Hi, the mine-rescue stations we've been talking to want something to send into a coal roadway before their people go in after a fire or a gas outburst. I'd like us to build them a tracked inspection robot with a sensor mast. It's driven by radio and sends back video, thermal pictures, a lidar map and gas, dust and smoke readings. It also needs a lamp, an alarm and two-way voice. On the way in it has to leave two radio relay stations behind it so the link holds. We buy those: 188 x 130 x 24 mm, 0.8 kg each. We're a start-up, so the first units have to be with a rescue team soon. After that, count on about 30 a year.

It goes down in the cage, so packed for transport it can be at most 1,500 mm long, 1,000 wide, 1,150 high and 550 kg. It carries 50 kg of extra kit, climbs and descends 35 degrees, and stays put on that slope if someone hits the stop or the power goes. It has to get over a 250 mm step, do 0.5 m/s on the level and run for two hours. There can be methane in the roadway, so it must be certifiable for group I under IEC 60079. IP54 for dust and water.

I'm aiming for 80,000 euros a unit to build, bought-in kit included. Our maker is a steel fabrication and machining shop. There's no money for casting patterns or press dies. One fitter with a workshop hoist must be able to put it together and open it again.

**Design reasoning**

**What the slope and the step ask**

I take the robot at 475 kg, so with payload it weighs 525 × 9.81 = 5,150 N. On 35 degrees, with running resistance at 0.18 of the load on the ground, the tracks must pull 5,150 × (0.574 + 0.18 × 0.819) = 3,715 N. The belt's cords run at a radius of 123.9 mm, so each side needs 3,715 × 0.1239 / 2 = 230 Nm.

Wheels lose at the step. To roll up 250 mm they need about 600 mm of diameter, and two in line fill 1,200 of the 1,500 mm length. Plain tracks can have their axles at most 1,224 mm apart inside that length, and they cannot lift a grounded belly. I choose short tracks with axles 939 mm apart and four swinging flippers, 327 mm from axle to tip axle. Folded, they lie beside the tracks. Lowered to the floor, they stretch the base to about 1,580 mm. Raised 45 degrees, the tip's underside is 297 mm up, above the step. Pressed 45 degrees down, they lift the robot 166 mm.

**Keeping an explosion inside**

Motors of several hundred watts cannot be intrinsically safe. A pressurised hull of 124 litres would need some 620 litres of purge gas after each opening. So the hull is a flameproof box, and the sensors outside are intrinsically safe or have certified cases of their own.

The hull is S355: an 8 mm bent tub, 10 mm sides, and a 12 mm flange and lid, with the lid milled to 8.5 inside its rim. At a test pressure of 1 MPa the lid is pushed up with 0.430 × 1.086 m × 1 MPa = 467 kN. That is 11 kN for each of 42 M12 screws before prying. Even with seven ribs to stiffen the lid, prying takes the worst screw to an estimated 58 kN, against a proof load of 65. Flat flame faces, 33 mm wide, lie outside the O-ring. Sensors stand on welded pads, which keeps their screw holes out of the lid.

**Track drives across a narrow hull**

Each track has a 680 W servo with an 80:1 planetary reducer and a 23 to 40 gear pair, 139.1:1 in all. That gives 2.16 × 139.1 × 0.92 = 276 Nm, up to 0.28 m/s. A 70:1 reducer would give 242, which is 4 short of the climb if the robot comes out at 510 kg. At 5,600 rpm the robot does 0.52 m/s on the level. One drive lies at each end of the hull, turned end for end, so both sides use the same pieces.

Each hub runs in two 6014 bearings with centres 48 mm apart. If one flipper carries half the robot, the outer bearing sees 2,575 × 186 / 48 = 10 kN, about a third of its static rating. Between the bearings, the housing closes round a spacer to a 26 mm flame path.

**Flippers that survive a landing**

Half the loaded weight on one pair of tips asks 2,575 × 0.327 = 842 Nm. With the tips scrubbing I estimate 1,045. A motor for each flipper would mean four drives, and one drive is already 295 mm long in a hull 420 mm wide inside. One 480 W servo per pair also saves two motors and reducers, which the price needs.

The axle must sit close to the end wall, so that the tracks reach past the nose and meet an obstacle first. That leaves 72.5 mm from axle to wall. The gear's tip radius is 68, so a closed worm box has no room. A 640:1 reducer therefore drives an open 18 to 32 gear pair, rated at 1,080 Nm and limited to 1,300.

A hard landing would go straight into the reducer, which stands 1,200 × 32 / 18 = 2,130 Nm at the arms. Two bronze cones in the gear slip first: 2 × 0.1 × 31 kN × 46.3 mm / sin 10° = 1,650 Nm. The 42CrMo4 cross shaft runs through the hollow hubs. If one arm takes all of that, the shaft's weakest section, the 36 mm square under the arm, sees 1,650 Nm / (0.208 × 36³) = 170 MPa in shear, of about 375 at yield if quenched and tempered. The notch at its shoulder has still to be worked out. An encoder on the shaft still knows the arm angle after a slip.

**Belts and rollers**

The belts are rubber vulcanised round steel cords. Each main track runs on toothed wheels, with two road rollers below and two adjustable top rollers. A road roller's axle is held at both ends, because a stone can put one side's whole weight on it.

**Seeing, and dropping relays**

A fixed tower carries two cameras, the lamp, the alarm and the loudspeaker. Four posts lift the thermal camera and the lidar above it. A telescopic mast would see further, but needs another certified drive and leads that move with it.

Relays released by gravity would slide off on a climb. A lead-screw slide with 260 mm of stroke pushes them out over two leaf springs, which hold 25 N. Both relays pull 1.6 × 9.81 × 0.574 = 9 N at 35 degrees. A roller ramp then tips them off.

Your 50 kg of kit goes on a rack over the relay tray, because the clear length between deck and tray is only about 110 mm. The rack is a 6 mm steel plate, 276 × 310 mm, with eight lashing eyes. Four screws hold it on posts welded to the lid, so it comes off easily. It ends beside the stop button, and kit must not hang over that edge.

**Power, stop and leads**

The battery is 48 V and 50 Ah, 2.4 kWh, in its own flameproof case. The stop button opens a safety relay, which removes motor torque and drops four spring brakes with no software involved. A track brake holds 4 × 139.1 = 556 Nm and its reducer stands 280 × 40 / 23 = 487, against 183 from the slope. When the pack is full, a chopper and two 600 W resistors are rated for 1.2 kW. A descent returns about 0.92. How hot that makes the end walls has to be worked out: group I allows 150 °C where coal dust can settle.

Leads leave through glands in the lid, and those for tower and mast climb inside the tower. Under the lid they hang in bows, so it can rise 200 mm to be unplugged. Four hardwood blocks, 90 × 90 × 190 mm, come with each robot. One on each corner of the flange then carries the lid, because the fitter's hands are under it. No lead enters a flipper.

**Thirty a year without patterns or dies**

A cast hull would need patterns, so plate is laser-cut, bent and welded. The hull is stress-relieved before its flange, bearing seats and drive bosses are machined, because welding would pull them out of line. Wheels, hubs and shafts are turned and milled, and gears are hobbed. Covers are 2 mm DC01 sheet. Only the belts need moulds. Aluminium plates and guards stay inside the hull, where no rock can strike a spark from them.

**Putting it together and opening it**

Brake resistors, hub cartridges and cross shafts go in first, then the drives from above, running gear, flippers, battery and wired shelf. The lid follows, and deck, tower, mast, tray and rack go on it. The lid has eyes for the hoist. Opening the hull means taking all of those off, then 42 screws. Daily charging therefore goes through a socket on the lid.

**Check against the brief**

- Transport size: met with flippers folded, at 1,321 × 877 × 1,016 mm of 1,500 × 1,000 × 1,150.
- Mass: 475 kg is an estimate. With rack, cables and paint it may come nearer 510. Both are under 550, but 40 kg of room on an estimate isn't proof: the pieces have to be summed and the first unit must be weighed. The kit must travel apart.
- Payload: met standing still. The drives are sized for 50 kg. With all of it at the rack's rear edge, 115 mm behind the posts, the plate sees 491 N × 115 / 480 mm³ = 118 of 235 MPa at the screw holes. Jolts have to be worked out. I estimate the robot's own centre of mass at 230 mm up, near the middle, and the kit's at 640. Together they lie (475 × 230 + 50 × 640) / 525 = 269 mm up and 50 × 260 / 525 = 25 mm behind the middle. On a 35 degree climb that bears down 269 × 0.70 + 25 = 213 mm behind the middle, well short of the rear axle at 470.
- 35 degree climb: to be tested. At 475 kg it needs 230 of 276 Nm, and at 510 kg 246. It also needs a grip of 0.70, which wet coal may not give.
- Descent and holding: missed. By calculation the brakes are strong enough, and the resistors if their walls stay cool, but both cases need the same grip, and the main tracks' lugs are only 7 mm deep. A climb that slips can be broken off, but a sliding robot can run someone down, so the belts need deeper lugs, proved on wet coal, and nobody may stand in its path below. Their depth and pattern have to be found by pulling belt samples over wet coal. Then the belt's height has to be worked out with them, because deeper lugs in the present 18 mm would thin the 6.1 mm of rubber over the cords.
- 250 mm step: to be tested. At 510 kg, raising the loaded robot on scrubbing tips takes about 1,115 Nm, over the 1,080 rating but within the 1,300 peak. How long the reducer bears that must be known first.
- Speed: to be tested. It is 0.52 m/s by calculation, and a nearly empty pack may cost that last 4%.
- Two hours: level driving at full speed takes an estimated 760 W of the 1,200 available. To be tested on slopes.
- Group I and IP54: to be tested, starting with the pressure test, once the stresses in the hull's flat walls at 1 MPa are worked out.
- Radio, sensors, lamp, alarm and voice: fitted. The thermal camera cannot pan. It is tilted by hand, and at 9 degrees nose down its front meets the mast plate.
- Relays: two carried. The lowered ramp ends 300 mm above the floor, so the drop is to be tested.
- One fitter and a hoist: to be tested. The lid can be hoisted, but opening is slow.
- 80,000 euros: not costed. Shared drive pieces, one motor per flipper pair and welded plate serve it. Shop and suppliers have to price the parts list before release.
- First units soon, then 30 a year: not shown. We need dates for belts and certificate, and the shop's hours per robot.

There are three more weak spots, all open. The belly clears the ground by 48 mm, and the roller brackets by 31.5. Please ask the stations how high their rubble lies; more clearance needs larger wheels. Flipper belts run 18% slower than the tracks, so they scrub when both touch. Their wear has to be measured, or their drive wheels enlarged. Wear of 0.01 mm on each clutch cone costs 21% of the slip torque, so the cones are run in, set by torque and checked at service and after any slip that the arm encoder shows. Springs with more travel find no room, and a slipping clutch drops a raised robot. Two hardwood beams, 400 × 200 × 200 mm, therefore come with each robot. The flippers lift the belly to 48 + 166 = 214 mm, and the beams are pushed under it with a bar, from front and rear, before anyone reaches beneath.

The lid blocks and hull beams are workshop kit, so the model below leaves them out. It doesn't have the deeper lugs yet, and they hold up release to a rescue team.

design.py (build123d, millimetres) builds the pieces and their assembly, and ends with product, the parts list, where each made piece names the folder of its shop programs. Part 1 of 5:

FILE: design.py
"""Tracked coal-mine scout: flameproof steel hull, two main tracks, four flippers, sensor tower and relay dispenser."""

import math
from math import atan2, cos, degrees, radians, sin, tan

from build123d import *


# The nose points to -y and the robot's left is +x. Sizes that end in _X are distances from the middle plane.
BASE, AXLE_Z = 939, 138
AXLE_Y = BASE / 2
CORNERS = [(1, -1), (1, 1), (-1, -1), (-1, 1)]  # (side, end); a corner with side == end is driven
FLIPPER_UP = {-1: 65, 1: 54}  # degrees above level, front and rear
FLIPPER_DOWN, FLIPPER_STOWED = 45, 180

# Hull: S355, ribbed for the 1 MPa test of a group I flameproof enclosure (IEC 60079-1); its flame paths are 25 long or more
HULL_Y, HULL_X, FLOOR_Z, CHIN = 550, 220, 48, 47
WALL_T, TUB_T, TUB_R = 10, 8, 12
INSIDE_X, INSIDE_Y, INSIDE_Z = HULL_X - WALL_T, HULL_Y - TUB_T, FLOOR_Z + TUB_T
FLANGE_X, FLANGE_Y, FLANGE_R, FLANGE_Z, FLANGE_T, LID_T = 250, 578, 22, 316, 12, 12
FLAME_STOCK, OPENING_Y = 3, 538  # milled off both flame faces after welding and stress relief; the flange's opening
LID_Z = FLANGE_Z + FLANGE_T
LID_TOP = LID_Z + LID_T
# At the test a lid screw is prised to 58 kN, against a proof load of 65; rim, flange and ribs stay under 300 MPa
LID_PITCH, LID_EDGE, LID_THREAD = 78, 17, 12
LID_FIELD, FIELD_R, FIELD_T = (INSIDE_X - 3, OPENING_Y - 3), 12, 8.5  # inside its rim the lid is milled thinner
FIELD_Z = LID_TOP - FIELD_T
LID_SCREWS = [(s * (FLANGE_X - LID_EDGE), k * LID_PITCH) for s in (1, -1) for k in range(-7, 8)] + [((k + 0.5) * LID_PITCH, e * (FLANGE_Y - LID_EDGE)) for e in (1, -1) for k in range(-3, 3)]
LID_JACKS = [(s * (FLANGE_X - LID_EDGE), -LID_PITCH / 2) for s in (1, -1)]  # two lid screws in these threads lift the lid off its flame face
TOP_RIBS, TOP_RIB_T, TOP_RIB = (-345, -279, -117, 30), 6, [(FLANGE_X - LID_EDGE, 0), (FLANGE_X - LID_EDGE, 22), (205, 40), (150, 72), (80, 86)]  # under the deck cover, from screw line to screw line
RIB_WINDOWS, RIB_WINDOW_D = [(x, 30) for x in (-56, 0, 56)], 36  # near the neutral axis
UNDER_RIBS, UNDER_RIB_T, UNDER_RIB = (145, 268, 390), 10, [(204, 0), (204, 12), (110, 42)]  # inside the lid, behind the deck cover
CLIP_X, CLIP_BORE, CLIP_WALL, CLIP_TAB, CLIP_TAP = 105, 16, 1.5, 18, 10.2  # clips on the last two carry the leads to the lid's rear
SHACKLE_D, SHACKLE_X, SHACKLE_Z, LUG_Y, LUG_W = 20, 110, 24, 470, 50  # a hoist takes the lid by the front rib and a lug under the tray
PAD_D, PAD_H, PAD_TAP = 16, 12, 10.2  # welded on, so that no screw hole weakens lid or wall
EARTH_SCREWS = [(168, 208), (206, 208), (185, 187)]  # on the left side
FLOOR_RIB_Y, FLOOR_RIB_T, FLOOR_RIB = 250, 6, [(INSIDE_X - 6, 0), (INSIDE_X, 6), (INSIDE_X, 40), (110, 56)]
BAY_RIBS, BAY_RIB_T, BAY_RIB_H = (-120, 0, 120), 8, 30
SEAL_X, SEAL_Y, SEAL_R, SEAL_CORD, SEAL_GROOVE = INSIDE_X + 5, OPENING_Y + 5, 13, 3, (4, 2.3)  # inside the flame path
GUSSET_W, GUSSET_H, GUSSET_T = 26, 54, 8
END_GUSSETS, SIDE_GUSSETS = (-180, 0, 180), (-507, -195, 195, 507)
BAY_Y, BULKHEAD_T, BULKHEAD_LIP, SHELF_Z = 158, 5, 36, 208  # battery bay
BULKHEAD_WINDOW, BULKHEAD_WINDOW_Z = (90, 70), 146  # they keep an explosion from piling up its pressure in the bay
SHELF_X, SHELF_Y, SHELF_T = 200, 265, 5
SHELF_TOP = SHELF_Z + SHELF_T
SHELF_SCREW_X, SHELF_SCREW_Y = (-188, 12, 188), 180
BATTERY, MAT_T, PAD_T, PAD_Y = (408, 304, 110), 5, 10, 128  # the foam pads are squeezed by 30%
BATTERY_PLUG, PLUG_BLOCK, BATTERY_HANDLE_X = (-140, 92), (88, 30), 110
BREATHER_AT = (60, 286)  # in the right wall: the pack's own flameproof case vents through it, and not into the hull
RESISTOR, RESISTOR_Z, RESISTOR_PADS = (200, 80, 15), 250, [(-114, 0), (114, 0)]  # a flat braking resistor lies on each end wall
BAY_GUIDE, BAY_GUIDE_AT = (105, 30, 5), [(s * 60, 144) for s in (1, -1)]  # two upright strips on each wall, planed to leave the pack 1 a side in the welded bay

# Hub cartridge: two 6014 bearings (C3, as both rings are pressed) with a flame path between them, a KMK14 locknut, an 80 x 110 x 10 lip seal behind a labyrinth, and an O-ring
B6014, B3203, B6003, HK4520, HK4012 = (70, 110, 20), (17, 40, 17.5), (17, 35, 10), (45, 52, 20), (40, 47, 12)
CARTRIDGE_X, CARTRIDGE_END, CARTRIDGE_R, SPIGOT_D, CARTRIDGE_PCD, CARTRIDGE_FLANGE_T = 204, 294, 63, 130, 146, 10
OUTER_BEARING_X, HUB_SEAL_X, HUB_SEAL, HUB_FLANGE_X, HUB_FLANGE_R, HUB_END_X = 252, 273, (80, 110, 10), 284, 59, 370.7
# A seat ring is welded into the flat side plate, flush inside; flats leave room for its outer seam. In the welded hull it is faced and bored in line with its opposite
SEAT_X, SEAT_END, SEAT_HOLE, SEAT_D, SEAT_FLATS, SEAT_TAP = INSIDE_X, 241, 140, 160, 144, 14.5
RING_X, RING_CORD, RING_GROOVE = 236, 2, (2.7, 1.5)  # outside the spigot's flame path
FLAME_GAP, SHAFT_FLAME_L, LABYRINTH = 0.4, 32, 1  # on the diameter, round the bearing spacer and round the cross shaft
HUB_START, INNER_NEEDLES = {True: 152, False: 191.2}, {True: 1, False: 2}  # driven, idling; the idler's pair takes the flipper gear's force
LOCKNUT_T, SHAFT_SEAL_T, NEEDLE_SUNK = 14, 7, 1
SHAFT_D, SHAFT_PLAY, PRESS = 45, 0.03, 0.02
CUP_PRESS, ALLOY_CUP_PRESS = 0.03, 0.05  # a drawn cup holds by its fit alone: N6 in steel, R6 in light alloy

# Main tracks
TRACK_X, TRACK_W = 312, 100
WHEEL_R, WHEEL_TEETH, WHEEL_PCD = 120, 31, 100
WHEEL_BOSS, WHEEL_WEB, WHEEL_HALF, NECK_R = 9, 16, 48, 58
WHEEL_DOWEL, WHEEL_DOWEL_X = (8, 40), 285  # in the hub's flange: it clocks the teeth of both halves
TRACK = dict(teeth=106, cord=3.9, tooth=6, thick=11, lug=7, lug_foot=28, lug_top=20, ply=(2, TRACK_W, 4))  # ply: the steel cords' layer, the belt's width, and the rubber over one edge
GUIDE_W, GUIDE_H, TOOTH_PLAY, ROLLER_PATH_W, PATH_PROUD = 14, 14, 0.6, 52, 0.5
CARRIER_Y, CARRIER_X, CARRIER_T = -27, 348, 10
ROLLER_R, ROLLER_W, ROLLER_SPAN, TOP_ROLLER_Z = 25, 52, 158, 290
TOP_DOWN, TOP_UP = 14, 35  # a top roller is set so much lower or higher, which takes up 22 of the track
TOP_SLIDE_T, TOP_SLIDE_Z, TOP_CLAMPS = 8, 205, [(186, 222), (216, 222)]
ROLLER_OFF = TRACK["tooth"] + PATH_PROUD + ROLLER_R
ROAD_ROLLER_Z = AXLE_Z - WHEEL_R + ROLLER_OFF
ROLLERS = [(e * ROLLER_SPAN, z) for z in (TOP_ROLLER_Z, ROAD_ROLLER_Z) for e in (-1, 1)]
PILLARS = [(e * w, z) for w, z in ((37, 172), (295, 244)) for e in (-1, 1)]
HEX_AF, AXLE_HOLE = 24, 15.6
# A road roller's axle is screwed into a bracket on the hull, and its far end lies in a slot of the carrier
ROAD_ROLLER_W, BRACKET_T, BRACKET_R, BRACKET_H, ROAD_STUD, ROAD_SLOT = 62, 20, 18, 50, (16, 1.5, 18), (19, 17.3)
PEG_D, PEG_L = 8, 4  # locates a pillar while it is welded
JACK_BLOCK, JACK_Z, JACK_OFF = (24, 25, 12), 178, 15  # under the carrier's edge, where a spanner has room

# Flippers
FLIPPER_X, FLIPPER_W, ARM = 400, 55, 327
HUB_R, HUB_TEETH, TIP_R, TIP_TEETH = 99, 32, 54.4, 18
BELT = dict(teeth=58, cord=2.9, tooth=5, thick=9, lug=9, lug_foot=24, lug_top=12, ply=(1.5, FLIPPER_W, 3))
TAPER = degrees(math.asin((HUB_R - TIP_R) / ARM))
ARM_GAP, ARM_T, ARM_HUB_D, ARM_SPIGOT_D = 12, 6, 66, 56
ARM_IN, ARM_OUT = FLIPPER_X - ARM_GAP / 2 - ARM_T, FLIPPER_X + ARM_GAP / 2 + ARM_T
ARM_HUB_X, THRUST_T = 374, 2.5
NECK_X, DRIVE_WEB_X, DRIVE_WEB_T, DRIVE_TEETH_X, HALF_GAP = TRACK_X + WHEEL_WEB, 366, 6, 371.5, 14
DISC_X, DISC_R, DISC_T, DISC_PCD, DISC_EYE, DISC_TURN = 430, 104, 3, 130, 58, 8
# The arm's root passes outside the drive wheel, whose teeth so take 44 of the belt's 55
ROOT_T, ROOT_R, ROOT_GAP, ARM_CLEAR_R, HORN = 12, 92, 1.5, HUB_R + 2.5, (118, 44, 180)  # horns: from, their inner edge, to
ROOT_X = DISC_X - ROOT_T
DISC_WINDOWS, ROOT_WINDOWS, WINDOW_R = (44, 80, 20), (44, 80, 26), 12  # inner and outer radius, spoke
CAP_D, CAP_T, CAP_SCREWS, CAP_DEPTH = 44, 5, 8, 16
TIP_TURN = {(1, -1): 57, (1, 1): 30, (-1, -1): 12, (-1, 1): 30}
TIP_W, TIP_DISC_R, TIP_DISC_T, TIP_PCD, TIP_SEAT_D = 14, 58, 3, 76, 22
TIP_WINDOW_PCD, TIP_WINDOW_D = 70, 16
TIP_FACE = HALF_GAP + TIP_W
RAIL_TOP = HUB_R - BELT["tooth"] - 0.2
RAIL_HEAD, RAIL_W, RAIL_H, RAIL_FROM, RAIL_TO, RAIL_HOLE_DOWN = 4, 38, 22, 75, 265, 13
ROOT_HOLES, HORN_HOLE, ARM_HOLES = (95, 137), 157, (205, 250)  # along a rail: M6 and M8 through the root, M6 beyond it
RAIL_SLEEVE_D, HORN_SLEEVE_D, SLEEVE_PLAY = 11, 13, 0.6  # steel sleeves through the plastic rails take these screws' clamp force
ARM_NUT, HORN_NUT = (6, 10, 5.2, 8), (8, 13, 6.8, 9.5)  # locknuts to ISO 7040: thread, across flats, hexagon, overall
SLIDER_SLOT, SLIDER_TAKE_UP = 6.2, 8
SLIDER_FROM, SLIDER_W, SLIDER_SCREWS = 209, 66, [(u, v) for u in (226, 252) for v in (-20, 20)] + [(239, 0)]
BARREL_U, JACK_L = 198, 35
ARM_WINDOWS = [(171, 0, 15), (138, 26, 17), (138, -26, 17)]

# Drives, one of each at either end of the hull
TRACK_MODULE, TRACK_GEAR_Z, TRACK_PINION_Z, TRACK_REDUCTION = 3, 40, 23, 80
FLIPPER_MODULE, FLIPPER_GEAR_Z, FLIPPER_PINION_Z, FLIPPER_REDUCTION = 4, 32, 18, 640
BACKLASH = 0.2
TRACK_CENTRES, TRACK_TILT = TRACK_MODULE * (TRACK_GEAR_Z + TRACK_PINION_Z) / 2, 15  # the pinion leans away from the end wall
TRACK_DRIVE_Y, TRACK_DRIVE_Z = AXLE_Y - TRACK_CENTRES * sin(radians(TRACK_TILT)), AXLE_Z + TRACK_CENTRES * cos(radians(TRACK_TILT))
FLIPPER_DRIVE_Y = AXLE_Y - FLIPPER_MODULE * (FLIPPER_GEAR_Z + FLIPPER_PINION_Z) / 2
TRACK_GEAR_X, TRACK_GEAR_W, FLIPPER_GEAR_X, FLIPPER_GEAR_W = 172, 20, 148, 40
PLATE_T, SPACER_D, SPACER_SPIGOT, SUNK = 15, 30, 20, 9
# Bosses are welded through the wall. In the welded hull they are faced, bored for the spacers' spigots from the axle's seat, and tapped blind
BOSS_X, BOSS_END, BOSS_COLLAR, BOSS_HOLE, BOSS_RECESS, BOSS_TAP, BOSS_PLAY = 205, SEAT_END, 36, 28, 7, 30, 0.06
YOKE_BUSH, YOKE_R, YOKE_FLAT, TRACK_YOKE_FLAT = (50, 55, PLATE_T), 34, 31.5, 29  # a yoke carries the far end of each pinion; its flat passes the gear
TRACK_YOKE_HOLES = [(62, -5), (-62, -5), (0, 57)]
SPLINE_CLEAR, PILOT_PLAY = 0.3, 0.04  # a reducer's pilot is g6
SPLINE_PLAY = 0.07  # at each flank: grooves H11, as ISO 14 has them in a hardened hub, and teeth d10; the ground bore centres the pinion
# Shafts splined to ISO 14 (teeth, core, width); the guard is a hood over pinion and gear, screwed to the top edge of the plate
TRACK_DRIVE = dict(x=155, frame=90, pilot=80, pcd=100, screw=6, head=11, length=110, flange=10, shaft=26, spline=(6, 23, 6), tip=8, pinion=(171, 21), motor=150, washer=(29, 6), yoke=BOSS_X - HK4012[2],
                   spacers=[(u * cos(radians(TRACK_TILT)) - h * sin(radians(TRACK_TILT)), u * sin(radians(TRACK_TILT)) + h * cos(radians(TRACK_TILT))) for u, h in TRACK_YOKE_HOLES],
                   top=73, guard=[(-86, -33), (-86, 2), (-32, 73), (52, 73), (89, 42)], guard_screws=(10, 34))
FLIPPER_DRIVE = dict(x=130, frame=142, pilot=130, pcd=165, screw=10, head=18, length=150, flange=15, shaft=40, spline=(8, 36, 7), tip=12, pinion=(147, 42), motor=145, washer=(41, 5), yoke=BOSS_X - PLATE_T,
                     spacers=[(-40, 86), (10, 86), (86, 40), (86, -50)], top=104, guard=[(-165, 64), (-125, 104), (66, 104), (112, 58), (112, -10)], guard_screws=(-15, 48))
GUARD_T, GUARD_TAP = 1.5, 10.2
TOOLING_HOLES, YOKE_TOOLING, TOOLING_D = [(86, -5), (34, 86), (-80, 40)], [(-10, 56), (54, 25), (54, -31)], 7  # they hold the flipper's drive plate and yoke on the mill
# Slip clutch: four sprung screws draw two bronze cones into the flipper's gear with 31 kN; set on the bench, it slips at 1650 N m
CONE_R, CONE_L, CONE_ANGLE, CLUTCH_PCD, CLUTCH_SEAT = 48, 19, 10, 71, (15, 16)
# DIN 6796 washers, pressed flat once before fitting; with an odd number of nests, a stack stands on its rim in the bronze and meets the screw's head at its bore
CLUTCH_SPRINGS, SPRINGS_FREE, SPRINGS_H = (14, 1.5, 2, 3), 9.75, 9.2  # across, thickness, washers in a nest, nests in series; a stack's height, free and as fitted
ENCODER_X, ENCODER_L, ENCODER_R, ENCODER_COLLAR, ENCODER_OUTLET = 100, 24, 42, (33, 10), 35  # on the cross shaft: it reads the arms themselves, also after a slip
SERVO_FRAME, SERVO_PILOT, SERVO_PCD, SERVO_SHAFT, SERVO_FLANGE = 80, 70, 90, 19, 10  # 80 mm servo flange
SERVO_SOCKETS, SERVO_SOCKET_H, SERVO_KEY = (70, 125), 54, (6, 2.8)
HUB_KEY, TRACK_KEY = (20, 12, 7.5, 4.9), (188.5, 25, 2.5)  # DIN 6885 B: width, height, depth in shaft and hub; middle, length, corner of its seat
ARM_SQUARE, GEAR_SQUARE, SQUARE_PLAY = (36, 4), (46, 11), 0.1  # the cross shaft's drive squares: across flats, corner of the hole
SHAFT_MIDDLE_D, SHAFT_WAIST_D, SHAFT_SHOULDER_L, WAIST_RAMP = 52, 38, 8, 20

# Yellow covers
SKIN, SKIN_R = 2, 2
DECK_FRONT, DECK_REAR, DECK_TOP = -571, 87, 449
DECK_FLAT_X, DECK_SIDE_X, DECK_SKIRT_X, DECK_EAVE_Z, DECK_LEDGE_Z = 152, 213, 238, 426, 382
DECK_FACE_X, DECK_CORNER = 170, 56
DECK_SLOPE = degrees(atan2(DECK_TOP - DECK_EAVE_Z, DECK_SIDE_X - DECK_FLAT_X))
VENT_FIRST, VENT_PITCH, VENT_W, VENT_COUNT, VENT_FROM_X, VENT_TO_Z = (-497, -130), 19, 6, 10, 168, 409
DECK_SCREWS, DECK_NOTCH = (-429, -195, 54), (-8, 64, 16)
DECK_WELL = (-337, 128, 176)  # the terminal boxes stand up through it into the tower
NOSE_X, NOSE_Y, NOSE_TOP, NOSE_WINDOW = 52, -595, 409, (114, 24)
CLEAT_T, CLEAT_LEG, CLEAT_W, CLEAT_HOLE = 5, 25, 20, 13
TOWER_X, TOWER_WIDE_X, TOWER_WIDE_Y, TOWER_REAR, TOWER_TOP = 72, 120, -352, -245, 742
STEPS = [(-573, 525), (-517, 617), (-453, TOWER_TOP)]
TOWER_SCREWS = [(TOWER_X, -473), (TOWER_WIDE_X, -294)]
STEP_SLOTS, STEP_SLOT = [(-542, 507), (-542, 466)], (34, 7)
CABLE_SLOT = (97, 592, 78, 16)
GRILLE_AT, GRILLE_PITCH, GRILLE_COUNT, GRILLE_D = (-302, 699), (10, 9), (9, 7), 4
CAMERAS, LAMP_Z, LAMP_D, LAMP_SCREWS = [(STEPS[0][0], 485), (STEPS[1][0], 571)], 677, 88, 45
CAMERA_NOSE, CAMERA_L, BEZEL_D, BEZEL_T = 48, 70, 62, 6
ALARM_Y, ALARM_Z, ALARM_R, ALARM_L, ALARM_PCD, ALARM_GLAND_X = -290, 587, 79, 62, 60, 18
ALARM_LENSES, ALARM_PILOT = [(27, 56), (-22, -55)], (-60, -10)
SPINE_TOP, SPINE_SCREWS = 497, (-110, 60)
ALARM_TAIL, BACK_GLAND, ROOF_GLANDS, GLAND_HOLE = -25, (35, 520), [(-13, -301), (13, -301)], 12.3
HATCH_Z, HATCH, HATCH_LAP, HATCH_SCREW_X, CLINCH_HOLE = 634, (150, 168), (10, 20), 60, 6.4  # in the tower's back: a hand reaches every plug through it
ROOF_SCREWS, ROOF_LAP, HAND_HOLE = [(54, -403), (105, -265)], 11, (-358, 90, 66)

# Mast
POST_X, POST_Y, POST_D, POST_JOINT_Z = 87, (-416, -195), 20, 482
STUD_L, STUD_PITCH, STUD_RELIEF = 17, 1.25, (10, 2)  # M12 x 1.25
POST_SOCKET = (21, 30, 14)
MAST_Z, MAST_T, MAST_X, MAST_Y = 766, 12, 109, (-438, -172)
MAST_TOP = MAST_Z + MAST_T
UPRIGHT_X, UPRIGHT_T, UPRIGHT_W, PLATFORM_Z, PLATFORM_T = 92, 8, 40, 903, 4
TILT_SLOT = (-6, 9)  # degrees about the rear screws
HEAD_AT, HEAD_TILT, HEAD_L, HEAD_BOSSES, HEAD_BOSS_DOWN = (-434, 817), 8, 215, (50, 195), 8
UPRIGHTS = [(HEAD_AT[0] + y * cos(radians(HEAD_TILT)) + HEAD_BOSS_DOWN * sin(radians(HEAD_TILT)), HEAD_AT[1] + y * sin(radians(HEAD_TILT)) - HEAD_BOSS_DOWN * cos(radians(HEAD_TILT))) for y in HEAD_BOSSES]
HEAD_EYE_X, HEAD_EYE_D, SHIELD_Z, SHIELD_T, SHIELD_SCREWS = 37, 36, 44, 1.5, (60, 175)
LIDAR_Y, LIDAR_D, LIDAR_H, PEDESTAL_H, PEDESTAL_AF, PEDESTAL_PCD = -315, 103, 66, 43, 124, 116
PEDESTAL_GLAND_Z = 16
PEDESTAL_ROOF, PEDESTAL_BORE_R, PEDESTAL_TAP, UPRIGHT_TAP, LIDAR_SOCKET, LIDAR_SOCKET_D = 8, 50, 12, 12, (0, 24), 14
LIDAR_DOWELS, DOWEL_D, DOWEL_DEPTH = [(-44.45, 0), (44.45, 0)], 4, 5  # the lidar's 3.5 inch dowel pitch
DOWEL_SLOT = (DOWEL_D + 0.8, DOWEL_D + 0.05)  # the first dowel locates the lidar; the second stands in a slot along their line, and only clocks it
PLATFORM_TOP = PLATFORM_Z + PLATFORM_T

# Relay dispenser
TRAY_X, TRAY_FRONT, TRAY_BACK, TRAY_TAIL, TRAY_TOP, TRAY_TAIL_Z = 98, 200, 540, 618, 473, 412
TRAY_FLOOR, TRAY_FLOOR_T, TRAY_FLOOR_END, TRAY_SCREWS = 436, 3, 592, (240, 420)
REAR_CAMERA = (-58, 382)
CHEEK_HOLE, CHEEK_HOLE_D = (499, 456), 6
RAMP_AT, RAMP_UP, RAMP_X, RAMP_T, RAMP_L, RAMP_UNDER, RAMP_OVER = (608, 424), 49, 62, 3, 143, 15, 10
RAMP_ROLLERS, RAMP_ROLLER_D, RAMP_ROLLER_UP, RAMP_DROP = (22, 50, 78, 106, 134), 14, 4, 100
RAMP_BUSH_D, RAMP_SHAFT_D, RAMP_SHAFT_DEPTH, CROSS_PIN_X, RAMP_PIN_HOLE = 10, 8, 18, 79, (4.1, 11)
RAMP_AXLE_D, RAMP_AXLE_END, RAMP_MOTOR_SCREWS = 12, 86, [(-20, -3), (-36, -3)]
SLIDE_Y, SLIDE_L, SLIDE_SCREWS, CARRIAGE_Y, CARRIAGE_L, STROKE = 206, 330, [(x, y) for x in (-16, 16) for y in (232, 522)], 245, 36, 260
PUSHER_Y, RELAY, RELAY_GAP, RELAY_WAY, RELEASE_SWITCH = 310, (188, 130, 24), 0.2, 310, (30, 582)
SWITCH_D, SWITCH_L = 12, 40  # it reaches 3.2 for sure, and a relay stands 1.8 above it at most
SLIDE_MOTOR_R, SLIDE_MOTOR_L, SLIDE_MOTOR_DOWN, PUSHER_X, RELAY_CHAMFER = 27, 110, 53, 50, 5
GUIDE_STRIP, GUIDE_STRIP_Y, GUIDE_STRIP_Z = (12, 3), (PUSHER_Y, 567), TRAY_FLOOR + RELAY[2] + 1  # keeps the relays from riding over the detents
# Two leaf springs reach up through the floor behind the last relay; they hold 25 N, and both relays pull 9 N on a 35 degree slope
DETENT_X, DETENT_T, DETENT_W, DETENT_NOSE, DETENT_SCREWS, DETENT_BITE = 70, 0.8, 20, 6.5, (496, 510), 0.3
DETENT_Y = PUSHER_Y + 2 * (RELAY[1] + RELAY_GAP) - RELAY_CHAMFER - DETENT_BITE  # where the flank comes out of the floor
FIRST_PUSH = STROKE - RELAY[1]

# On the lid
ANTENNA_X, ANTENNA_Y, ANTENNA_BASE_H, ANTENNA_TOP = 187, 465, 60, 585
DUST_AT, DUST_Z, SCANNER_Y, WHIP_AT, WHIP_TOP = (165, 225), 378, -532, (214, 168), 470
GAS_AT, SMOKE_AT, TERMINAL_AT, TERMINAL_POST = (150, -450), (150, -44), (24, -312), (12, 110)
GLANDS = [(57, -312), (-57, -312), (30, -44), (135, 485), (-58, 362), (0, 420), (-126, 360), (125, 520), (185, 115)]
STOP_AT, ISOLATOR_AT, CHARGE_AT = (-165, 330), (-165, 210), (-165, 114)
# The payload's rack stands over the relay tray and ends beside the stop button
RACK_Z, RACK_T, RACK_X, RACK_Y, RACK_WINDOW, RACK_BAR = 482, 6, 138, (105, 415), (160, 85), 30
RACK_FEET = [(s * 118, y) for s in (1, -1) for y in (145, 300)]
RACK_EYE, RACK_SIDE_EYES, RACK_END_EYES = (35, 12), [(s * 122, y) for s in (1, -1) for y in (222, 350)], [(s * 60, y) for s in (1, -1) for y in (121, 399)]  # for lashing straps

# On the shelf: length along x, width, height, sockets, and where each stands
UNITS = {"Servo drive": ((130, 76, 34), 7, [(-70, 215), (70, -215), (-95, -215), (95, 215)]),
         "Main fuse": ((64, 28, 26), 2, [(-148, 35)]), "Precharge relay": ((60, 28, 26), 3, [(-65, 66)]), "Switch amplifier": ((44, 24, 26), 2, [(30, 66)]),
         "Contactor": ((62, 44, 36), 3, [(-148, -25)]), "Converter": ((90, 56, 28), 7, [(-135, -115)]),
         "Distribution block": ((120, 30, 28), 8, [(-15, 20)]), "Computer": ((96, 90, 36), 4, [(135, 105)]), "Network switch": ((96, 50, 26), 4, [(135, 10)]),
         "Mesh radio": ((80, 56, 24), 4, [(5, 125)]), "Safety barrier": ((96, 60, 36), 7, [(135, -75)]), "Methane trip": ((36, 30, 30), 1, [(140, -140)]),
         "Safety relay": ((80, 26, 30), 6, [(15, -152)]), "Brake chopper": ((80, 40, 28), 3, [(-125, 146)])}
EAR, EAR_T, SOCKET_H = 7, 3, 6
BOARD_AT, BOARD, BOARD_R, BOARD_T, STANDOFF_H = (5, -85), (120, 90), 3, 1.6, 10
BOARD_HOLES = [(x, y) for x in (-55, 0, 55) for y in (-40, 40)]
BOARD_PLUGS = {"J1": (-41, 36), "J2": (50.5, 22), "J3": (12, 36), "J4": (25, 36), "J5": (41, 36), "J6": (-43, -35), "J7": (-28, -35), "J8": (-12, -35), "J9": (40, -35), "J10": (20, -35), "J12": (-14, 36)}

LEAD_IN = 0.5
EDGE_BREAK = 0.3  # on the cut edges that a hand meets
CLEARANCE = {3: 3.4, 4: 4.5, 5: 5.5, 6: 6.6, 8: 9, 10: 11, 12: 13.5}
PITCH = {3: 0.5, 4: 0.7, 5: 0.8, 6: 1, 8: 1.25, 10: 1.5, 12: 1.75}
UP = (Align.CENTER, Align.CENTER, Align.MIN)
DOWN = (Align.CENTER, Align.CENTER, Align.MAX)
UNDER, EDGE = Plane((0, 0, 0), (1, 0, 0), (0, 0, -1)), Plane((0, 0, 0), (1, 0, 0), (0, 1, 0))


# Sketches

def polar(r, angle):
    return r * cos(radians(angle)), r * sin(radians(angle))


def ring(pcd, count=6, first=0):
    return [polar(pcd / 2, first + k * 360 / count) for k in range(count)]


def along_rail(s, n, side=1):
    """A point of the arm, s along and n square to the straight run of its belt."""
    return s * cos(radians(TAPER)) + n * sin(radians(TAPER)), side * (n * cos(radians(TAPER)) - s * sin(radians(TAPER)))


def mirrored(half):
    """The right half of an outline, followed by its left half."""
    return [*half, *[(-p[0], *p[1:]) for p in reversed(half) if p[0]]]


def outline(points, plane=Plane.XY):
    """A face through corners (x, y), or (x, y, radius) where they are rounded."""
    corners, edges = [], []
    for before, here, after in zip(points[-1:] + points[:-1], points, points[1:] + points[:1]):
        p = Vector(*here[:2])
        if len(here) < 3 or not here[2]:
            corners.append([p])
            continue
        a, b = (Vector(*before[:2]) - p).normalized(), (Vector(*after[:2]) - p).normalized()
        half = math.acos(a.dot(b)) / 2
        corners.append([p + a * (here[2] / tan(half)), p + (a + b).normalized() * (here[2] / sin(half) - here[2]), p + b * (here[2] / tan(half))])
    for here, after in zip(corners, corners[1:] + corners[:1]):
        if len(here) == 3:
            edges.append(Edge.make_three_point_arc(*here))
        if (after[0] - here[-1]).length > 1e-6:
            edges.append(Edge.make_line(here[-1], after[0]))
    return facing(edges, plane)


def facing(edges, plane=Plane.XY):
    face = Face(Wire(edges))
    return plane.location * (face if face.normal_at().Z > 0 else -face)


def strip(points, t, r, plane=Plane.XY):
    """The section of bent sheet: points follow one face, the metal lies to their left, r is the inside radius."""
    ways = [(Vector(*b) - Vector(*a)).normalized() for a, b in zip(points, points[1:])]
    near, far = [], []
    for p, a, b in zip(points, ways[:1] + ways, ways + ways[-1:]):
        turn = a.cross(b).Z
        q = Vector(*p) + Vector(-a.Y - b.Y, a.X + b.X) * (t / (1 + a.dot(b)))
        radii = (0, 0) if abs(turn) < 1e-9 else (r + t, r) if turn > 0 else (r, r + t)
        near.append((*p, radii[0]))
        far.append((q.X, q.Y, radii[1]))
    return outline(near + far[::-1], plane)


def chamfered(points):
    """Corners (radius, z), or (radius, z, chamfer), as plain corners."""
    plain = []
    for before, here, after in zip(points[-1:] + points[:-1], points, points[1:] + points[:1]):
        for other in (before, after) if len(here) > 2 else (None,):
            share = here[2] / math.dist(here[:2], other[:2]) if other else 0
            plain.append(tuple(here[k] + share * ((other or here)[k] - here[k]) for k in (0, 1)))
    return plain


def half_section(points):
    return outline(chamfered(points), Plane.XZ)


def both_ends(half):
    return [(r, -z, *edge) for r, z, *edge in reversed(half)] + half


def tube(bore, outside, length, edge=0.5):
    return [(bore / 2, 0, edge), (outside / 2, 0, edge), (outside / 2, length, edge), (bore / 2, length, edge)]


def gear_outline(module, teeth):
    """Involute teeth of 20 degrees, one of them on +x."""
    pitch_r, involute = module * teeth / 2, lambda a: tan(a) - a
    base, root, tip = pitch_r * cos(radians(20)), pitch_r - 1.25 * module, pitch_r + module
    half = lambda r: degrees((math.pi * module / 2 - BACKLASH) / (2 * pitch_r) + involute(radians(20)) - involute(math.acos(min(base / r, 1))))
    foot, edges = root + module / 2, []
    start = max(base, foot)
    radii, gap = [start + (tip - start) * k / 5 for k in range(6)], 180 / teeth
    for middle in (k * 360 / teeth for k in range(teeth)):
        at = lambda r, side: Vector(*polar(r, middle + side * half(r)))
        floor = lambda side, aside, up=0: Vector(*polar(root + up * module, middle + side * (gap - degrees(aside * module / root))))
        edges += [Edge.make_spline([at(r, side) for r in radii]) for side in (-1, 1)]
        edges += [Edge.make_line(at(foot, side), at(base, side)) for side in (-1, 1) if base > foot]
        edges += [Edge.make_three_point_arc(at(foot, side), floor(side, 0.44, 0.14), floor(side, 0.18)) for side in (-1, 1)]  # the hob's root fillet
        edges += [Edge.make_three_point_arc(at(tip, -1), at(tip, 0), at(tip, 1)), Edge.make_three_point_arc(floor(1, 0.18), floor(1, 0), floor(1, -0.18))]
    return facing(edges)


def groove_arcs(radius, teeth, tooth, tip=1.5):
    """One pitch of a belt wheel as three-point arcs: rounded tip, groove on +x, rounded tip, land."""
    r = tooth + TOOTH_PLAY
    spread = degrees(math.acos((radius**2 + (radius - tip) ** 2 - (r + tip) ** 2) / (2 * radius * (radius - tip))))
    middle, centre, top = Vector(radius, 0), Vector(*polar(radius - tip, spread)), Vector(*polar(radius, spread))
    flank = middle + (centre - middle).normalized() * r
    crest = centre + (flank + top - centre * 2).normalized() * tip
    below = lambda p: Vector(p.X, -p.Y)
    return [(below(top), below(crest), below(flank)), (below(flank), Vector(radius - r, 0), flank), (flank, crest, top),
            (top, Vector(*polar(radius, 180 / teeth)), Vector(*polar(radius, 360 / teeth - spread)))]


def grooves(radius, teeth, tooth, z):
    """What the cutter takes from a belt wheel's rim."""
    arcs = groove_arcs(radius, teeth, tooth)[:3]
    a, b, out = arcs[0][0], arcs[2][2], Vector(3, 0)
    groove = facing([*(Edge.make_three_point_arc(*arc) for arc in arcs), Edge.make_line(b, b + out), Edge.make_line(b + out, a + out), Edge.make_line(a + out, a)])
    return [Pos(0, 0, z) * Rot(0, 0, k * 360 / teeth) * groove for k in range(teeth)]


def windows(inner, outer, spoke):
    """The six windows between the spokes of a hub disc, or of the arm's root behind it."""
    with BuildSketch() as sketch:
        Circle(outer)
        Circle(inner, mode=Mode.SUBTRACT)
        for angle in (0, 60, 120):
            Rectangle(3 * outer, spoke, rotation=angle, mode=Mode.SUBTRACT)
        fillet(sketch.vertices(), WINDOW_R)
    return sketch.sketch


class Loop:
    """The way of a belt round wheels (x, y, radius), anticlockwise; s is measured along its cords."""

    def __init__(self, wheels, belt):
        self.belt, self.wheels, self.runs, self.length = belt, wheels, [], 0
        normals = [degrees(atan2(b[1] - a[1], b[0] - a[0]) - math.acos((a[2] - b[2]) / math.dist(a[:2], b[:2]))) for a, b in zip(wheels, wheels[1:] + wheels[:1])]
        for k, (a, b) in enumerate(zip(wheels, wheels[1:] + wheels[:1])):
            arc = radians((normals[k] - normals[k - 1]) % 360) * (a[2] + belt["cord"])
            self.runs.append((self.length, arc, normals[k - 1], normals[k]))
            self.length += arc + math.sqrt(math.dist(a[:2], b[:2]) ** 2 - (a[2] - b[2]) ** 2)
        self.pitch = self.length / belt["teeth"]

    def at(self, s, out=0):
        """The point that lies out from the belt's inner face."""
        s %= self.length
        (start, arc, enter, leave), (x, y, r) = [pair for pair in zip(self.runs, self.wheels) if pair[0][0] <= s][-1]
        angle = enter + degrees((s - start) / (r + self.belt["cord"])) if s - start < arc else leave
        return Vector(x, y) + Vector(*polar(r + out, angle)) + Vector(*polar(max(s - start - arc, 0), angle + 90))

    def face(self, out):
        edges = []
        for (start, arc, _, _), end in zip(self.runs, [run[0] for run in self.runs[1:]] + [0]):
            edges += [Edge.make_three_point_arc(*(self.at(start + arc * k / 2, out) for k in range(3))), Edge.make_line(self.at(start + arc, out), self.at(end, out))]
        return facing(edges)

    def block(self, s, foot, top, foot_out, top_out):
        """A lug that stands at s."""
        p, n = self.at(s), self.at(s, 1) - self.at(s)
        return outline([tuple(p + n * out + Vector(-n.Y, n.X) * w)[:2] for w, out in ((-foot / 2, foot_out), (foot / 2, foot_out), (top / 2, top_out), (-top / 2, top_out))])

    def tooth_angle(self, wheel):
        """The direction of the tooth nearest the middle of a wheel's wrap."""
        start, arc = self.runs[wheel][:2]
        p = self.at(round((start + arc / 2) / self.pitch) * self.pitch)
        return degrees(atan2(p.Y - self.wheels[wheel][1], p.X - self.wheels[wheel][0]))

    def ply(self):
        """The layer of steel cords, on the pitch line; it stands on one edge in the mould."""
        thick, width, cover = self.belt["ply"]
        with BuildSketch(Plane.XY.offset(-width / 2)) as layer:
            add(self.face(self.belt["cord"] + thick / 2))
            add(self.face(self.belt["cord"] - thick / 2), mode=Mode.SUBTRACT)
        return layer.sketch, width - cover

    def section(self):
        belt = self.belt
        with BuildSketch() as sketch:
            add(self.face(belt["thick"]))
            add(self.face(0), mode=Mode.SUBTRACT)
            with Locations(*(self.at(k * self.pitch) for k in range(belt["teeth"]))):
                Circle(belt["tooth"])
            add([self.block(k * self.pitch, belt["lug_foot"], belt["lug_top"], belt["thick"] - 2, belt["thick"] + belt["lug"] + 1) for k in range(0, belt["teeth"], 2)])
            add(self.face(belt["thick"] + belt["lug"]), mode=Mode.INTERSECT)
        return sketch.sketch


TRACK_LOOP = Loop([(-AXLE_Y, 0, WHEEL_R), (AXLE_Y, 0, WHEEL_R), *[(CARRIER_Y + e * ROLLER_SPAN, TOP_ROLLER_Z - AXLE_Z, ROLLER_OFF) for e in (1, -1)]], TRACK)
BELT_LOOP = Loop([(0, 0, HUB_R), (ARM, 0, TIP_R)], BELT)


def holes(points, d, z=0, depth=None, plane=Plane.XY):
    """Holes into the part being built, down from the plane: through, or blind with the drill's point."""
    with Locations(*(plane.location * Pos(x, y, z) for x, y in points)):
        if depth:
            add(Solid.revolve(half_section([(0, 0), (0, -depth - 0.3 * d), (d / 2, -depth), (d / 2, 0)]), 360, Axis.Z), mode=Mode.SUBTRACT)
        else:
            Hole(d / 2)


def countersinks(points, screw, z):
    """For ISO 10642 heads."""
    with Locations(*((x, y, z) for x, y in points)):
        CounterSinkHole(CLEARANCE[screw] / 2, 1.12 * screw, counter_sink_angle=90)


def lead_ins(points, d, z, depth=None):
    """Seats with a chamfer at the mouth."""
    with Locations(*((x, y, z) for x, y in points)):
        Hole(d / 2, depth)
        Cone(d / 2, d / 2 + LEAD_IN, LEAD_IN, align=DOWN, mode=Mode.SUBTRACT)


def keyway(bore, width, depth):
    Box(bore / 2 + depth, width, 200, align=(Align.MIN, Align.CENTER, Align.CENTER), mode=Mode.SUBTRACT)


def square_hole(across, corner):
    with BuildSketch() as square:
        RectangleRounded(across, across, corner)
    extrude(square.sketch, 100, both=True, mode=Mode.SUBTRACT)


def key_seat(d, key, z, length, corner):
    with BuildSketch(Plane((d / 2 - key[2], 0, z), (0, 0, 1), (1, 0, 0))) as seat:
        RectangleRounded(length + 2 * corner, key[0], corner)
    extrude(seat.sketch, key[1], mode=Mode.SUBTRACT)


def spline_teeth(count, reach, width, z, length, mode=Mode.ADD):
    with Locations(*(Pos(0, 0, z) * Rot(0, 0, k * 360 / count) for k in range(count))):
        Box(reach, width, length, align=(Align.MIN, Align.CENTER, Align.MIN), mode=mode)


def thread(d, start, end, male=False, pitch=None):
    return {"male": male, "d": d, "pitch": pitch or PITCH[d], "from": list(start), "to": list(end)}


# Hull

TUB_LINE = [(-HULL_Y, FLANGE_Z), (-HULL_Y, FLOOR_Z + CHIN), (CHIN - HULL_Y, FLOOR_Z), (HULL_Y - CHIN, FLOOR_Z), (HULL_Y, FLOOR_Z + CHIN), (HULL_Y, FLANGE_Z)]
CARTRIDGE_SCREWS = ring(CARTRIDGE_PCD, 6, 30)
TRACK_BOSSES = [(TRACK_DRIVE_Y + u, TRACK_DRIVE_Z + h) for u, h in TRACK_DRIVE["spacers"]]
FLIPPER_BOSSES = [(u - FLIPPER_DRIVE_Y, AXLE_Z + h) for u, h in FLIPPER_DRIVE["spacers"]]
BOSSES, BREATHER_HOLE = TRACK_BOSSES + FLIPPER_BOSSES, (-BREATHER_AT[0], BREATHER_AT[1])
BOSS = [(0, INSIDE_X - BOSS_END), (BOSS_HOLE / 2 - 0.1, INSIDE_X - BOSS_END, 1), (BOSS_HOLE / 2 - 0.1, 0), (BOSS_COLLAR / 2, 0), (BOSS_COLLAR / 2, INSIDE_X - BOSS_X), (0, INSIDE_X - BOSS_X)]
SEAT_RING = [(SPIGOT_D / 2, SEAT_X - HULL_X), (SEAT_HOLE / 2 - 0.2, SEAT_X - HULL_X, 1), (SEAT_HOLE / 2 - 0.2, 0), (SEAT_D / 2, 0), (SEAT_D / 2, SEAT_END - HULL_X), (SPIGOT_D / 2, SEAT_END - HULL_X, 1)]


def make_tub():
    with BuildPart() as tub:
        extrude(strip(TUB_LINE, TUB_T, TUB_R, Plane.YZ), INSIDE_X, both=True)
    return tub.part


def hull_side(side):
    """Seen from outside: the track drive is on the right, the flipper drive on the left."""
    with BuildPart() as plate:
        extrude(outline([TUB_LINE[0], *[(*p, TUB_R + TUB_T) for p in TUB_LINE[1:-1]], TUB_LINE[-1]]), WALL_T)
        holes([(e * AXLE_Y, AXLE_Z) for e in (1, -1)], SEAT_HOLE)
        holes(BOSSES, BOSS_HOLE)
        holes([(side * CARRIER_Y + w, z) for w, z in PILLARS], PEG_D)
        if side < 0:
            holes([BREATHER_HOLE], 20)  # M20 x 1.5
    return plate.part


def make_left_hull_side():
    return hull_side(1)


def make_right_hull_side():
    return hull_side(-1)


def make_seat_ring():
    with BuildPart() as seat:
        revolve(half_section(SEAT_RING), Axis.Z)
        Box(SEAT_FLATS, 2 * SEAT_D, SEAT_D, mode=Mode.INTERSECT)
        holes(CARTRIDGE_SCREWS, 8, SEAT_END - HULL_X, SEAT_TAP)
    return seat.part


def make_drive_boss():
    with BuildPart() as boss:
        revolve(half_section(BOSS), Axis.Z)
        lead_ins([(0, 0)], SPACER_SPIGOT, INSIDE_X - BOSS_X, BOSS_RECESS)
        holes([(0, 0)], 10, INSIDE_X - BOSS_X, BOSS_TAP)
    return boss.part


def seal_groove():
    with BuildSketch(Plane.XY.offset(FLANGE_T)) as groove:
        for out, mode in ((SEAL_GROOVE[0] / 2, Mode.ADD), (-SEAL_GROOVE[0] / 2, Mode.SUBTRACT)):
            RectangleRounded(2 * (SEAL_X + out), 2 * (SEAL_Y + out), SEAL_R + out, mode=mode)
    return groove.sketch


def make_hull_flange():
    with BuildPart() as flange:
        with BuildSketch():
            RectangleRounded(2 * FLANGE_X, 2 * FLANGE_Y, FLANGE_R)
            RectangleRounded(2 * INSIDE_X, 2 * OPENING_Y, 8, mode=Mode.SUBTRACT)
        extrude(amount=FLANGE_T)
        extrude(seal_groove(), -SEAL_GROOVE[1], mode=Mode.SUBTRACT)
        holes(LID_SCREWS, LID_THREAD)
    return flange.part


def make_gusset():
    with BuildPart() as gusset:
        extrude(outline([(0, -6), (0, -GUSSET_H), (4, -GUSSET_H), (GUSSET_W, -5), (GUSSET_W, 0), (6, 0)]), GUSSET_T / 2, both=True)
    return gusset.part


def make_bulkhead():
    with BuildPart() as bulkhead:
        extrude(strip([(BULKHEAD_LIP, SHELF_Z), (0, SHELF_Z), (0, INSIDE_Z)], BULKHEAD_T, 6, Plane.YZ), INSIDE_X, both=True)
        with Locations(*(Pos(s * INSIDE_X, 0, INSIDE_Z) * Rot(0, 45, 0) for s in (1, -1))):
            Box(16, 20, 16, mode=Mode.SUBTRACT)
        with BuildSketch(Plane.XZ):
            with Locations(*((x, BULKHEAD_WINDOW_Z) for x in BAY_RIBS)):
                RectangleRounded(*BULKHEAD_WINDOW, 20)
        extrude(amount=-BULKHEAD_T, mode=Mode.SUBTRACT)
        holes([(x, SHELF_SCREW_Y - BAY_Y) for x in SHELF_SCREW_X], 5)
    return bulkhead.part


def cross_rib(half, t, eyes=()):
    with BuildPart() as rib:
        extrude(outline(mirrored(half)), t / 2, both=True)
        if eyes:
            holes(eyes, SHACKLE_D)
    return rib.part


def make_floor_rib():
    return cross_rib(FLOOR_RIB, FLOOR_RIB_T)


def make_top_rib():
    with BuildPart() as rib:
        add(cross_rib(TOP_RIB, TOP_RIB_T, [(s * SHACKLE_X, SHACKLE_Z) for s in (1, -1)]))
        holes(RIB_WINDOWS, RIB_WINDOW_D)
    return rib.part


def make_under_rib():
    with BuildPart() as rib:
        add(cross_rib(UNDER_RIB, UNDER_RIB_T))
        holes([(s * (CLIP_X - CLIP_TAB), 0) for s in (1, -1)], 4, UNDER_RIB[-1][1], CLIP_TAP, EDGE)
    return rib.part


def make_lifting_lug():
    top = SHACKLE_Z + SHACKLE_D
    return cross_rib([(LUG_W / 2, 0), (SHACKLE_D, top, SHACKLE_D - 1)], TOP_RIB_T, [(0, SHACKLE_Z)])


def make_bay_rib():
    with BuildPart() as rib:
        Box(BAY_RIB_T, 2 * BAY_Y, BAY_RIB_H, align=UP)
    return rib.part


def screw_pad(d, height):
    with BuildPart() as pad:
        Cylinder(d / 2, height, align=UP)
        holes([(0, 0)], 4, height, PAD_TAP)
    return pad.part


def make_screw_pad():
    return screw_pad(PAD_D, PAD_H)


def make_terminal_post():
    return screw_pad(*TERMINAL_POST)


DUST_FEET, GAS_FEET, SMOKE_FEET, TERMINAL_FEET = ([(0, -y), (0, y)] for y in (63, 62, 52, 53))
SCANNER_FEET = [(-42, 0), (42, 0)]
LID_FEET = [(x + u, y + v) for (x, y), feet in ((DUST_AT, DUST_FEET), ((0, SCANNER_Y), SCANNER_FEET), (GAS_AT, GAS_FEET), ((-GAS_AT[0], GAS_AT[1]), GAS_FEET),
                                                  (SMOKE_AT, SMOKE_FEET)) for u, v in feet]
TERMINAL_POSTS = [(s * TERMINAL_AT[0], TERMINAL_AT[1] + v) for s in (1, -1) for _, v in TERMINAL_FEET]
POSTS = [(s * POST_X, y) for s in (1, -1) for y in POST_Y]
ANTENNAS = [(s * ANTENNA_X, ANTENNA_Y) for s in (1, -1)]

def make_lid():
    with BuildPart() as lid:
        with BuildSketch():
            RectangleRounded(2 * FLANGE_X, 2 * FLANGE_Y, FLANGE_R)
        extrude(amount=LID_T)
        with BuildSketch():
            RectangleRounded(2 * LID_FIELD[0], 2 * LID_FIELD[1], FIELD_R)
        extrude(amount=LID_T - FIELD_T, mode=Mode.SUBTRACT)
        countersinks(LID_SCREWS, LID_THREAD, LID_T)
        holes(LID_JACKS, LID_THREAD)
        holes(POSTS + RACK_FEET, PEG_D, LID_T, PEG_L)
        holes(GLANDS + ANTENNAS, 20)  # M20 x 1.5
        holes([STOP_AT, ISOLATOR_AT, CHARGE_AT], 25)  # M25 x 1.5
    return lid.part


def ears(name):
    (length, _, _), _, places = UNITS[name]
    return [(x + e * (length / 2 + EAR), y) for x, y in places for e in (-1, 1)]


BOARD_SCREWS = [(BOARD_AT[0] + x, BOARD_AT[1] + y) for x, y in BOARD_HOLES]
SHELF_SCREWS = [(e * x, e * SHELF_SCREW_Y) for x in SHELF_SCREW_X for e in (1, -1)]


def make_shelf():
    with BuildPart() as shelf:
        with BuildSketch():
            RectangleRounded(2 * SHELF_X, 2 * SHELF_Y, 10)
            with Locations(BATTERY_PLUG):
                RectangleRounded(PLUG_BLOCK[0] + 6, PLUG_BLOCK[1] + 6, 3, mode=Mode.SUBTRACT)
        extrude(amount=SHELF_T)
        holes(SHELF_SCREWS, CLEARANCE[5])
        holes([p for name in UNITS for p in ears(name)], 4)
        holes(BOARD_SCREWS, 3)
    return shelf.part


def make_battery_mat():
    with BuildPart() as mat:
        with BuildSketch():
            RectangleRounded(2 * BAY_RIB_T, BATTERY[1] - 14, 4)
        extrude(amount=MAT_T)
    return mat.part


def make_battery_guide():
    with BuildPart() as guide:
        Box(*BAY_GUIDE, align=UP)
    return guide.part


def make_battery_pad():
    with BuildPart() as pad:
        with BuildSketch():
            RectangleRounded(200, 40, 6)
        extrude(amount=PAD_T)
    return pad.part


def make_control_board():
    with BuildPart() as board:
        with BuildSketch():
            RectangleRounded(*BOARD, BOARD_R)
            with Locations(*BOARD_HOLES):
                Circle(1.6, mode=Mode.SUBTRACT)
        extrude(amount=BOARD_T)
    return board.part


# Hubs and drives

def shifted(points, x):
    return [(p[0], p[1] - x, *p[2:]) for p in points]


HUB_SEAT_R, HUB_JOURNAL_R, NEEDLE_SEAT_R, SPIGOT_R = (B6014[1] - PRESS) / 2, (B6014[0] + PRESS) / 2, (HK4520[1] - CUP_PRESS) / 2, SPIGOT_D / 2 - 0.03
RING_R, SEAL_LAND_R, LIP_R, WHEEL_SEAT_R = SPIGOT_D / 2 - RING_GROOVE[1], HUB_SEAL[0] / 2, HUB_FLANGE_R + LABYRINTH, 34.97
INNER_BEARING_END, OUTER_BEARING_END, CARTRIDGE_FACE = CARTRIDGE_X + B6014[2], OUTER_BEARING_X + B6014[2], SEAT_END + CARTRIDGE_FLANGE_T
FLAME_R, SHAFT_FLAME_R, OUTER_NEEDLE_X = (HUB_SEAL[0] + FLAME_GAP) / 2, (SHAFT_D + FLAME_GAP) / 2, HUB_END_X - SHAFT_SEAL_T - HK4520[2]
CARTRIDGE = shifted([(HUB_SEAT_R, CARTRIDGE_X, 1), (SPIGOT_R, CARTRIDGE_X, 1), (SPIGOT_R, RING_X), (RING_R, RING_X), (RING_R, RING_X + RING_GROOVE[0]), (SPIGOT_R, RING_X + RING_GROOVE[0]),
                     (SPIGOT_R, SEAT_END), (SEAT_D / 2, SEAT_END, 0.5), (SEAT_D / 2, CARTRIDGE_FACE, 0.5), (CARTRIDGE_R, CARTRIDGE_FACE), (CARTRIDGE_R, CARTRIDGE_END, 0.5),
                     (LIP_R, CARTRIDGE_END, 0.5), (LIP_R, HUB_FLANGE_X - LABYRINTH), (HUB_SEAT_R, HUB_FLANGE_X - LABYRINTH, 1), (HUB_SEAT_R, OUTER_BEARING_X), (51, OUTER_BEARING_X), (51, OUTER_BEARING_X - 1),
                     (FLAME_R, OUTER_BEARING_X - 1), (FLAME_R, INNER_BEARING_END + 1), (51, INNER_BEARING_END + 1), (51, INNER_BEARING_END), (HUB_SEAT_R, INNER_BEARING_END)], CARTRIDGE_X)
WHEEL_SCREWS, DOWEL_AT = ring(WHEEL_PCD, 6, 30), (WHEEL_PCD / 2, 0)  # the dowel stands in line with a groove
BEARING_SPACER = tube(B6014[0] + 0.1, HUB_SEAL[0], OUTER_BEARING_X - INNER_BEARING_END)


def make_cartridge():
    with BuildPart() as cartridge:
        revolve(half_section(CARTRIDGE), Axis.Z)
        holes(CARTRIDGE_SCREWS, CLEARANCE[8])
    return cartridge.part


def make_bearing_spacer():
    with BuildPart() as spacer:
        revolve(half_section(BEARING_SPACER), Axis.Z)
    return spacer.part


def needles(driven):
    """Where a hub's needle bearings begin."""
    return [HUB_START[driven] + NEEDLE_SUNK + k * HK4520[2] for k in range(INNER_NEEDLES[driven])] + [OUTER_NEEDLE_X]


def hub_profile(driven):
    """M70 x 2 at the inner end; needle bearing seats at both ends, the cross shaft's flame path behind the inner one, and a seal seat outside."""
    start, wheel, seal, flame, relief = HUB_START[driven], TRACK_X - WHEEL_WEB, HUB_END_X - SHAFT_SEAL_T, needles(driven)[-2] + HK4520[2], HK4520[1] / 2 - 1
    return shifted([(NEEDLE_SEAT_R, start, 0.5), (HUB_JOURNAL_R, start, 1.5), (HUB_JOURNAL_R, OUTER_BEARING_END), (SEAL_LAND_R, OUTER_BEARING_END, 1), (SEAL_LAND_R, HUB_FLANGE_X),
                    (HUB_FLANGE_R, HUB_FLANGE_X, 0.5), (HUB_FLANGE_R, wheel, 0.5), (WHEEL_SEAT_R, wheel), (WHEEL_SEAT_R, HUB_END_X, 1), (27.5, HUB_END_X, 0.5), (27.5, seal), (NEEDLE_SEAT_R, seal, 0.5),
                    (NEEDLE_SEAT_R, OUTER_NEEDLE_X), (relief, OUTER_NEEDLE_X), (relief, flame + SHAFT_FLAME_L), (SHAFT_FLAME_R, flame + SHAFT_FLAME_L), (SHAFT_FLAME_R, flame), (NEEDLE_SEAT_R, flame)], CARTRIDGE_X)


def hub(driven):
    with BuildPart() as sleeve:
        revolve(half_section(hub_profile(driven)), Axis.Z)
        holes(WHEEL_SCREWS, 10)
        holes([DOWEL_AT], WHEEL_DOWEL[0])
        if driven:
            key_seat(B6014[0], HUB_KEY, TRACK_KEY[0] - CARTRIDGE_X, *TRACK_KEY[1:])
    return sleeve.part


def make_drive_hub():
    return hub(True)


def make_idler_hub():
    return hub(False)


def gear_blank(module, teeth, bore, width):
    return [(bore / 2, 0, 0.5), (module * (teeth / 2 + 1), 0), (module * (teeth / 2 + 1), width), (bore / 2, width, 0.5)]


def pinion_blank(drive, module, teeth, journal):
    """Its hollow journal runs in the yoke, and hides the washer."""
    (start, width), bore = drive["pinion"], drive["washer"][0] / 2 + 0.5
    blank = gear_blank(module, teeth, drive["spline"][1], width)
    return [*blank[:3], (journal / 2, width), (journal / 2, BOSS_X - start, 1), (bore, BOSS_X - start), (bore, width), blank[3]]


def cone_r(depth):
    return CONE_R - depth * tan(radians(CONE_ANGLE))


TRACK_GEAR_BOSS = CARTRIDGE_X - TRACK_GEAR_X
TRACK_GEAR = gear_blank(TRACK_MODULE, TRACK_GEAR_Z, 70.04, TRACK_GEAR_W)[:3] + [(45, TRACK_GEAR_W), (45, TRACK_GEAR_BOSS - 3, 0.5), (39.5, TRACK_GEAR_BOSS - 3), (39.5, TRACK_GEAR_BOSS), (35.02, TRACK_GEAR_BOSS, 0.5)]
FLIPPER_GEAR = [(CONE_R, 0), *gear_blank(FLIPPER_MODULE, FLIPPER_GEAR_Z, 0, FLIPPER_GEAR_W)[1:3], (CONE_R, FLIPPER_GEAR_W), (cone_r(CONE_L + 0.5), FLIPPER_GEAR_W - CONE_L - 0.5), (cone_r(CONE_L + 0.5), CONE_L + 0.5)]
CLUTCH_CONE = [(GEAR_SQUARE[0] / 2 - 0.25, 0, 0.5), (CONE_R, 0), (cone_r(CONE_L), CONE_L), (GEAR_SQUARE[0] / 2 - 0.25, CONE_L, 0.5)]
CLUTCH_SCREWS, CLUTCH_THREADS = ring(CLUTCH_PCD, 2), ring(CLUTCH_PCD, 2, 90)  # each cone's two screws go into the other's threads
TRACK_PINION = pinion_blank(TRACK_DRIVE, TRACK_MODULE, TRACK_PINION_Z, HK4012[0] - SHAFT_PLAY)
FLIPPER_PINION = pinion_blank(FLIPPER_DRIVE, FLIPPER_MODULE, FLIPPER_PINION_Z, YOKE_BUSH[0] - 2 * SHAFT_PLAY)


def gear(blank, module, teeth):
    with BuildPart() as wheel:
        extrude(gear_outline(module, teeth), max(z for _, z, *_ in blank))
        revolve(half_section([(r + (r > module * teeth / 2), *rest) for r, *rest in blank]), Axis.Z, mode=Mode.INTERSECT)
    return wheel.part


def make_track_gear():
    with BuildPart() as wheel:
        add(gear(TRACK_GEAR, TRACK_MODULE, TRACK_GEAR_Z))
        keyway(2 * TRACK_GEAR[0][0], HUB_KEY[0], HUB_KEY[3])
    return wheel.part


def make_flipper_gear():
    return gear(FLIPPER_GEAR, FLIPPER_MODULE, FLIPPER_GEAR_Z)


def make_clutch_cone():
    with BuildPart() as cone:
        revolve(half_section(CLUTCH_CONE), Axis.Z)
        square_hole(*GEAR_SQUARE)
        with Locations(*(UNDER.location * Pos(x, y) for x, y in CLUTCH_SCREWS)):
            CounterBoreHole(CLEARANCE[6] / 2, CLUTCH_SEAT[0] / 2, CLUTCH_SEAT[1])
        holes(CLUTCH_THREADS, 6)
    return cone.part


def spline_grooves(drive):
    count, _, width = drive["spline"]
    spline_teeth(count, drive["shaft"] / 2 + SPLINE_CLEAR, width + SPLINE_PLAY, 0, drive["pinion"][1], Mode.SUBTRACT)


def make_track_pinion():
    with BuildPart() as pinion:
        add(gear(TRACK_PINION, TRACK_MODULE, TRACK_PINION_Z))
        spline_grooves(TRACK_DRIVE)
    return pinion.part


def make_flipper_pinion():
    with BuildPart() as pinion:
        add(gear(FLIPPER_PINION, FLIPPER_MODULE, FLIPPER_PINION_Z))
        spline_grooves(FLIPPER_DRIVE)
    return pinion.part


def drive_plate(drive, corners):
    with BuildPart() as plate:
        extrude(outline(corners), PLATE_T)
        holes([(0, 0)], drive["pilot"])
        with Locations(*((u, h, PLATE_T) for u, h in ring(drive["pcd"], 4, 45))):
            CounterBoreHole(CLEARANCE[drive["screw"]] / 2, drive["head"] / 2, SUNK)
        holes(drive["spacers"], CLEARANCE[10])
        lead_ins(drive["spacers"], SPACER_SPIGOT, PLATE_T, SUNK)
        holes([(u, -PLATE_T / 2) for u in drive["guard_screws"]], 4, drive["top"], GUARD_TAP, EDGE)
        if drive is FLIPPER_DRIVE:
            holes(TOOLING_HOLES, TOOLING_D)
    return plate.part


def make_track_drive_plate():
    top = TRACK_DRIVE["top"]
    return drive_plate(TRACK_DRIVE, [(-46, -47, 10), (18, -44, 40), (48, -44, 10), (78, 0, 14), (78, 24, 14), (46, top, 10), (-30, top, 10), (-76, 6, 14), (-76, -34, 12)])
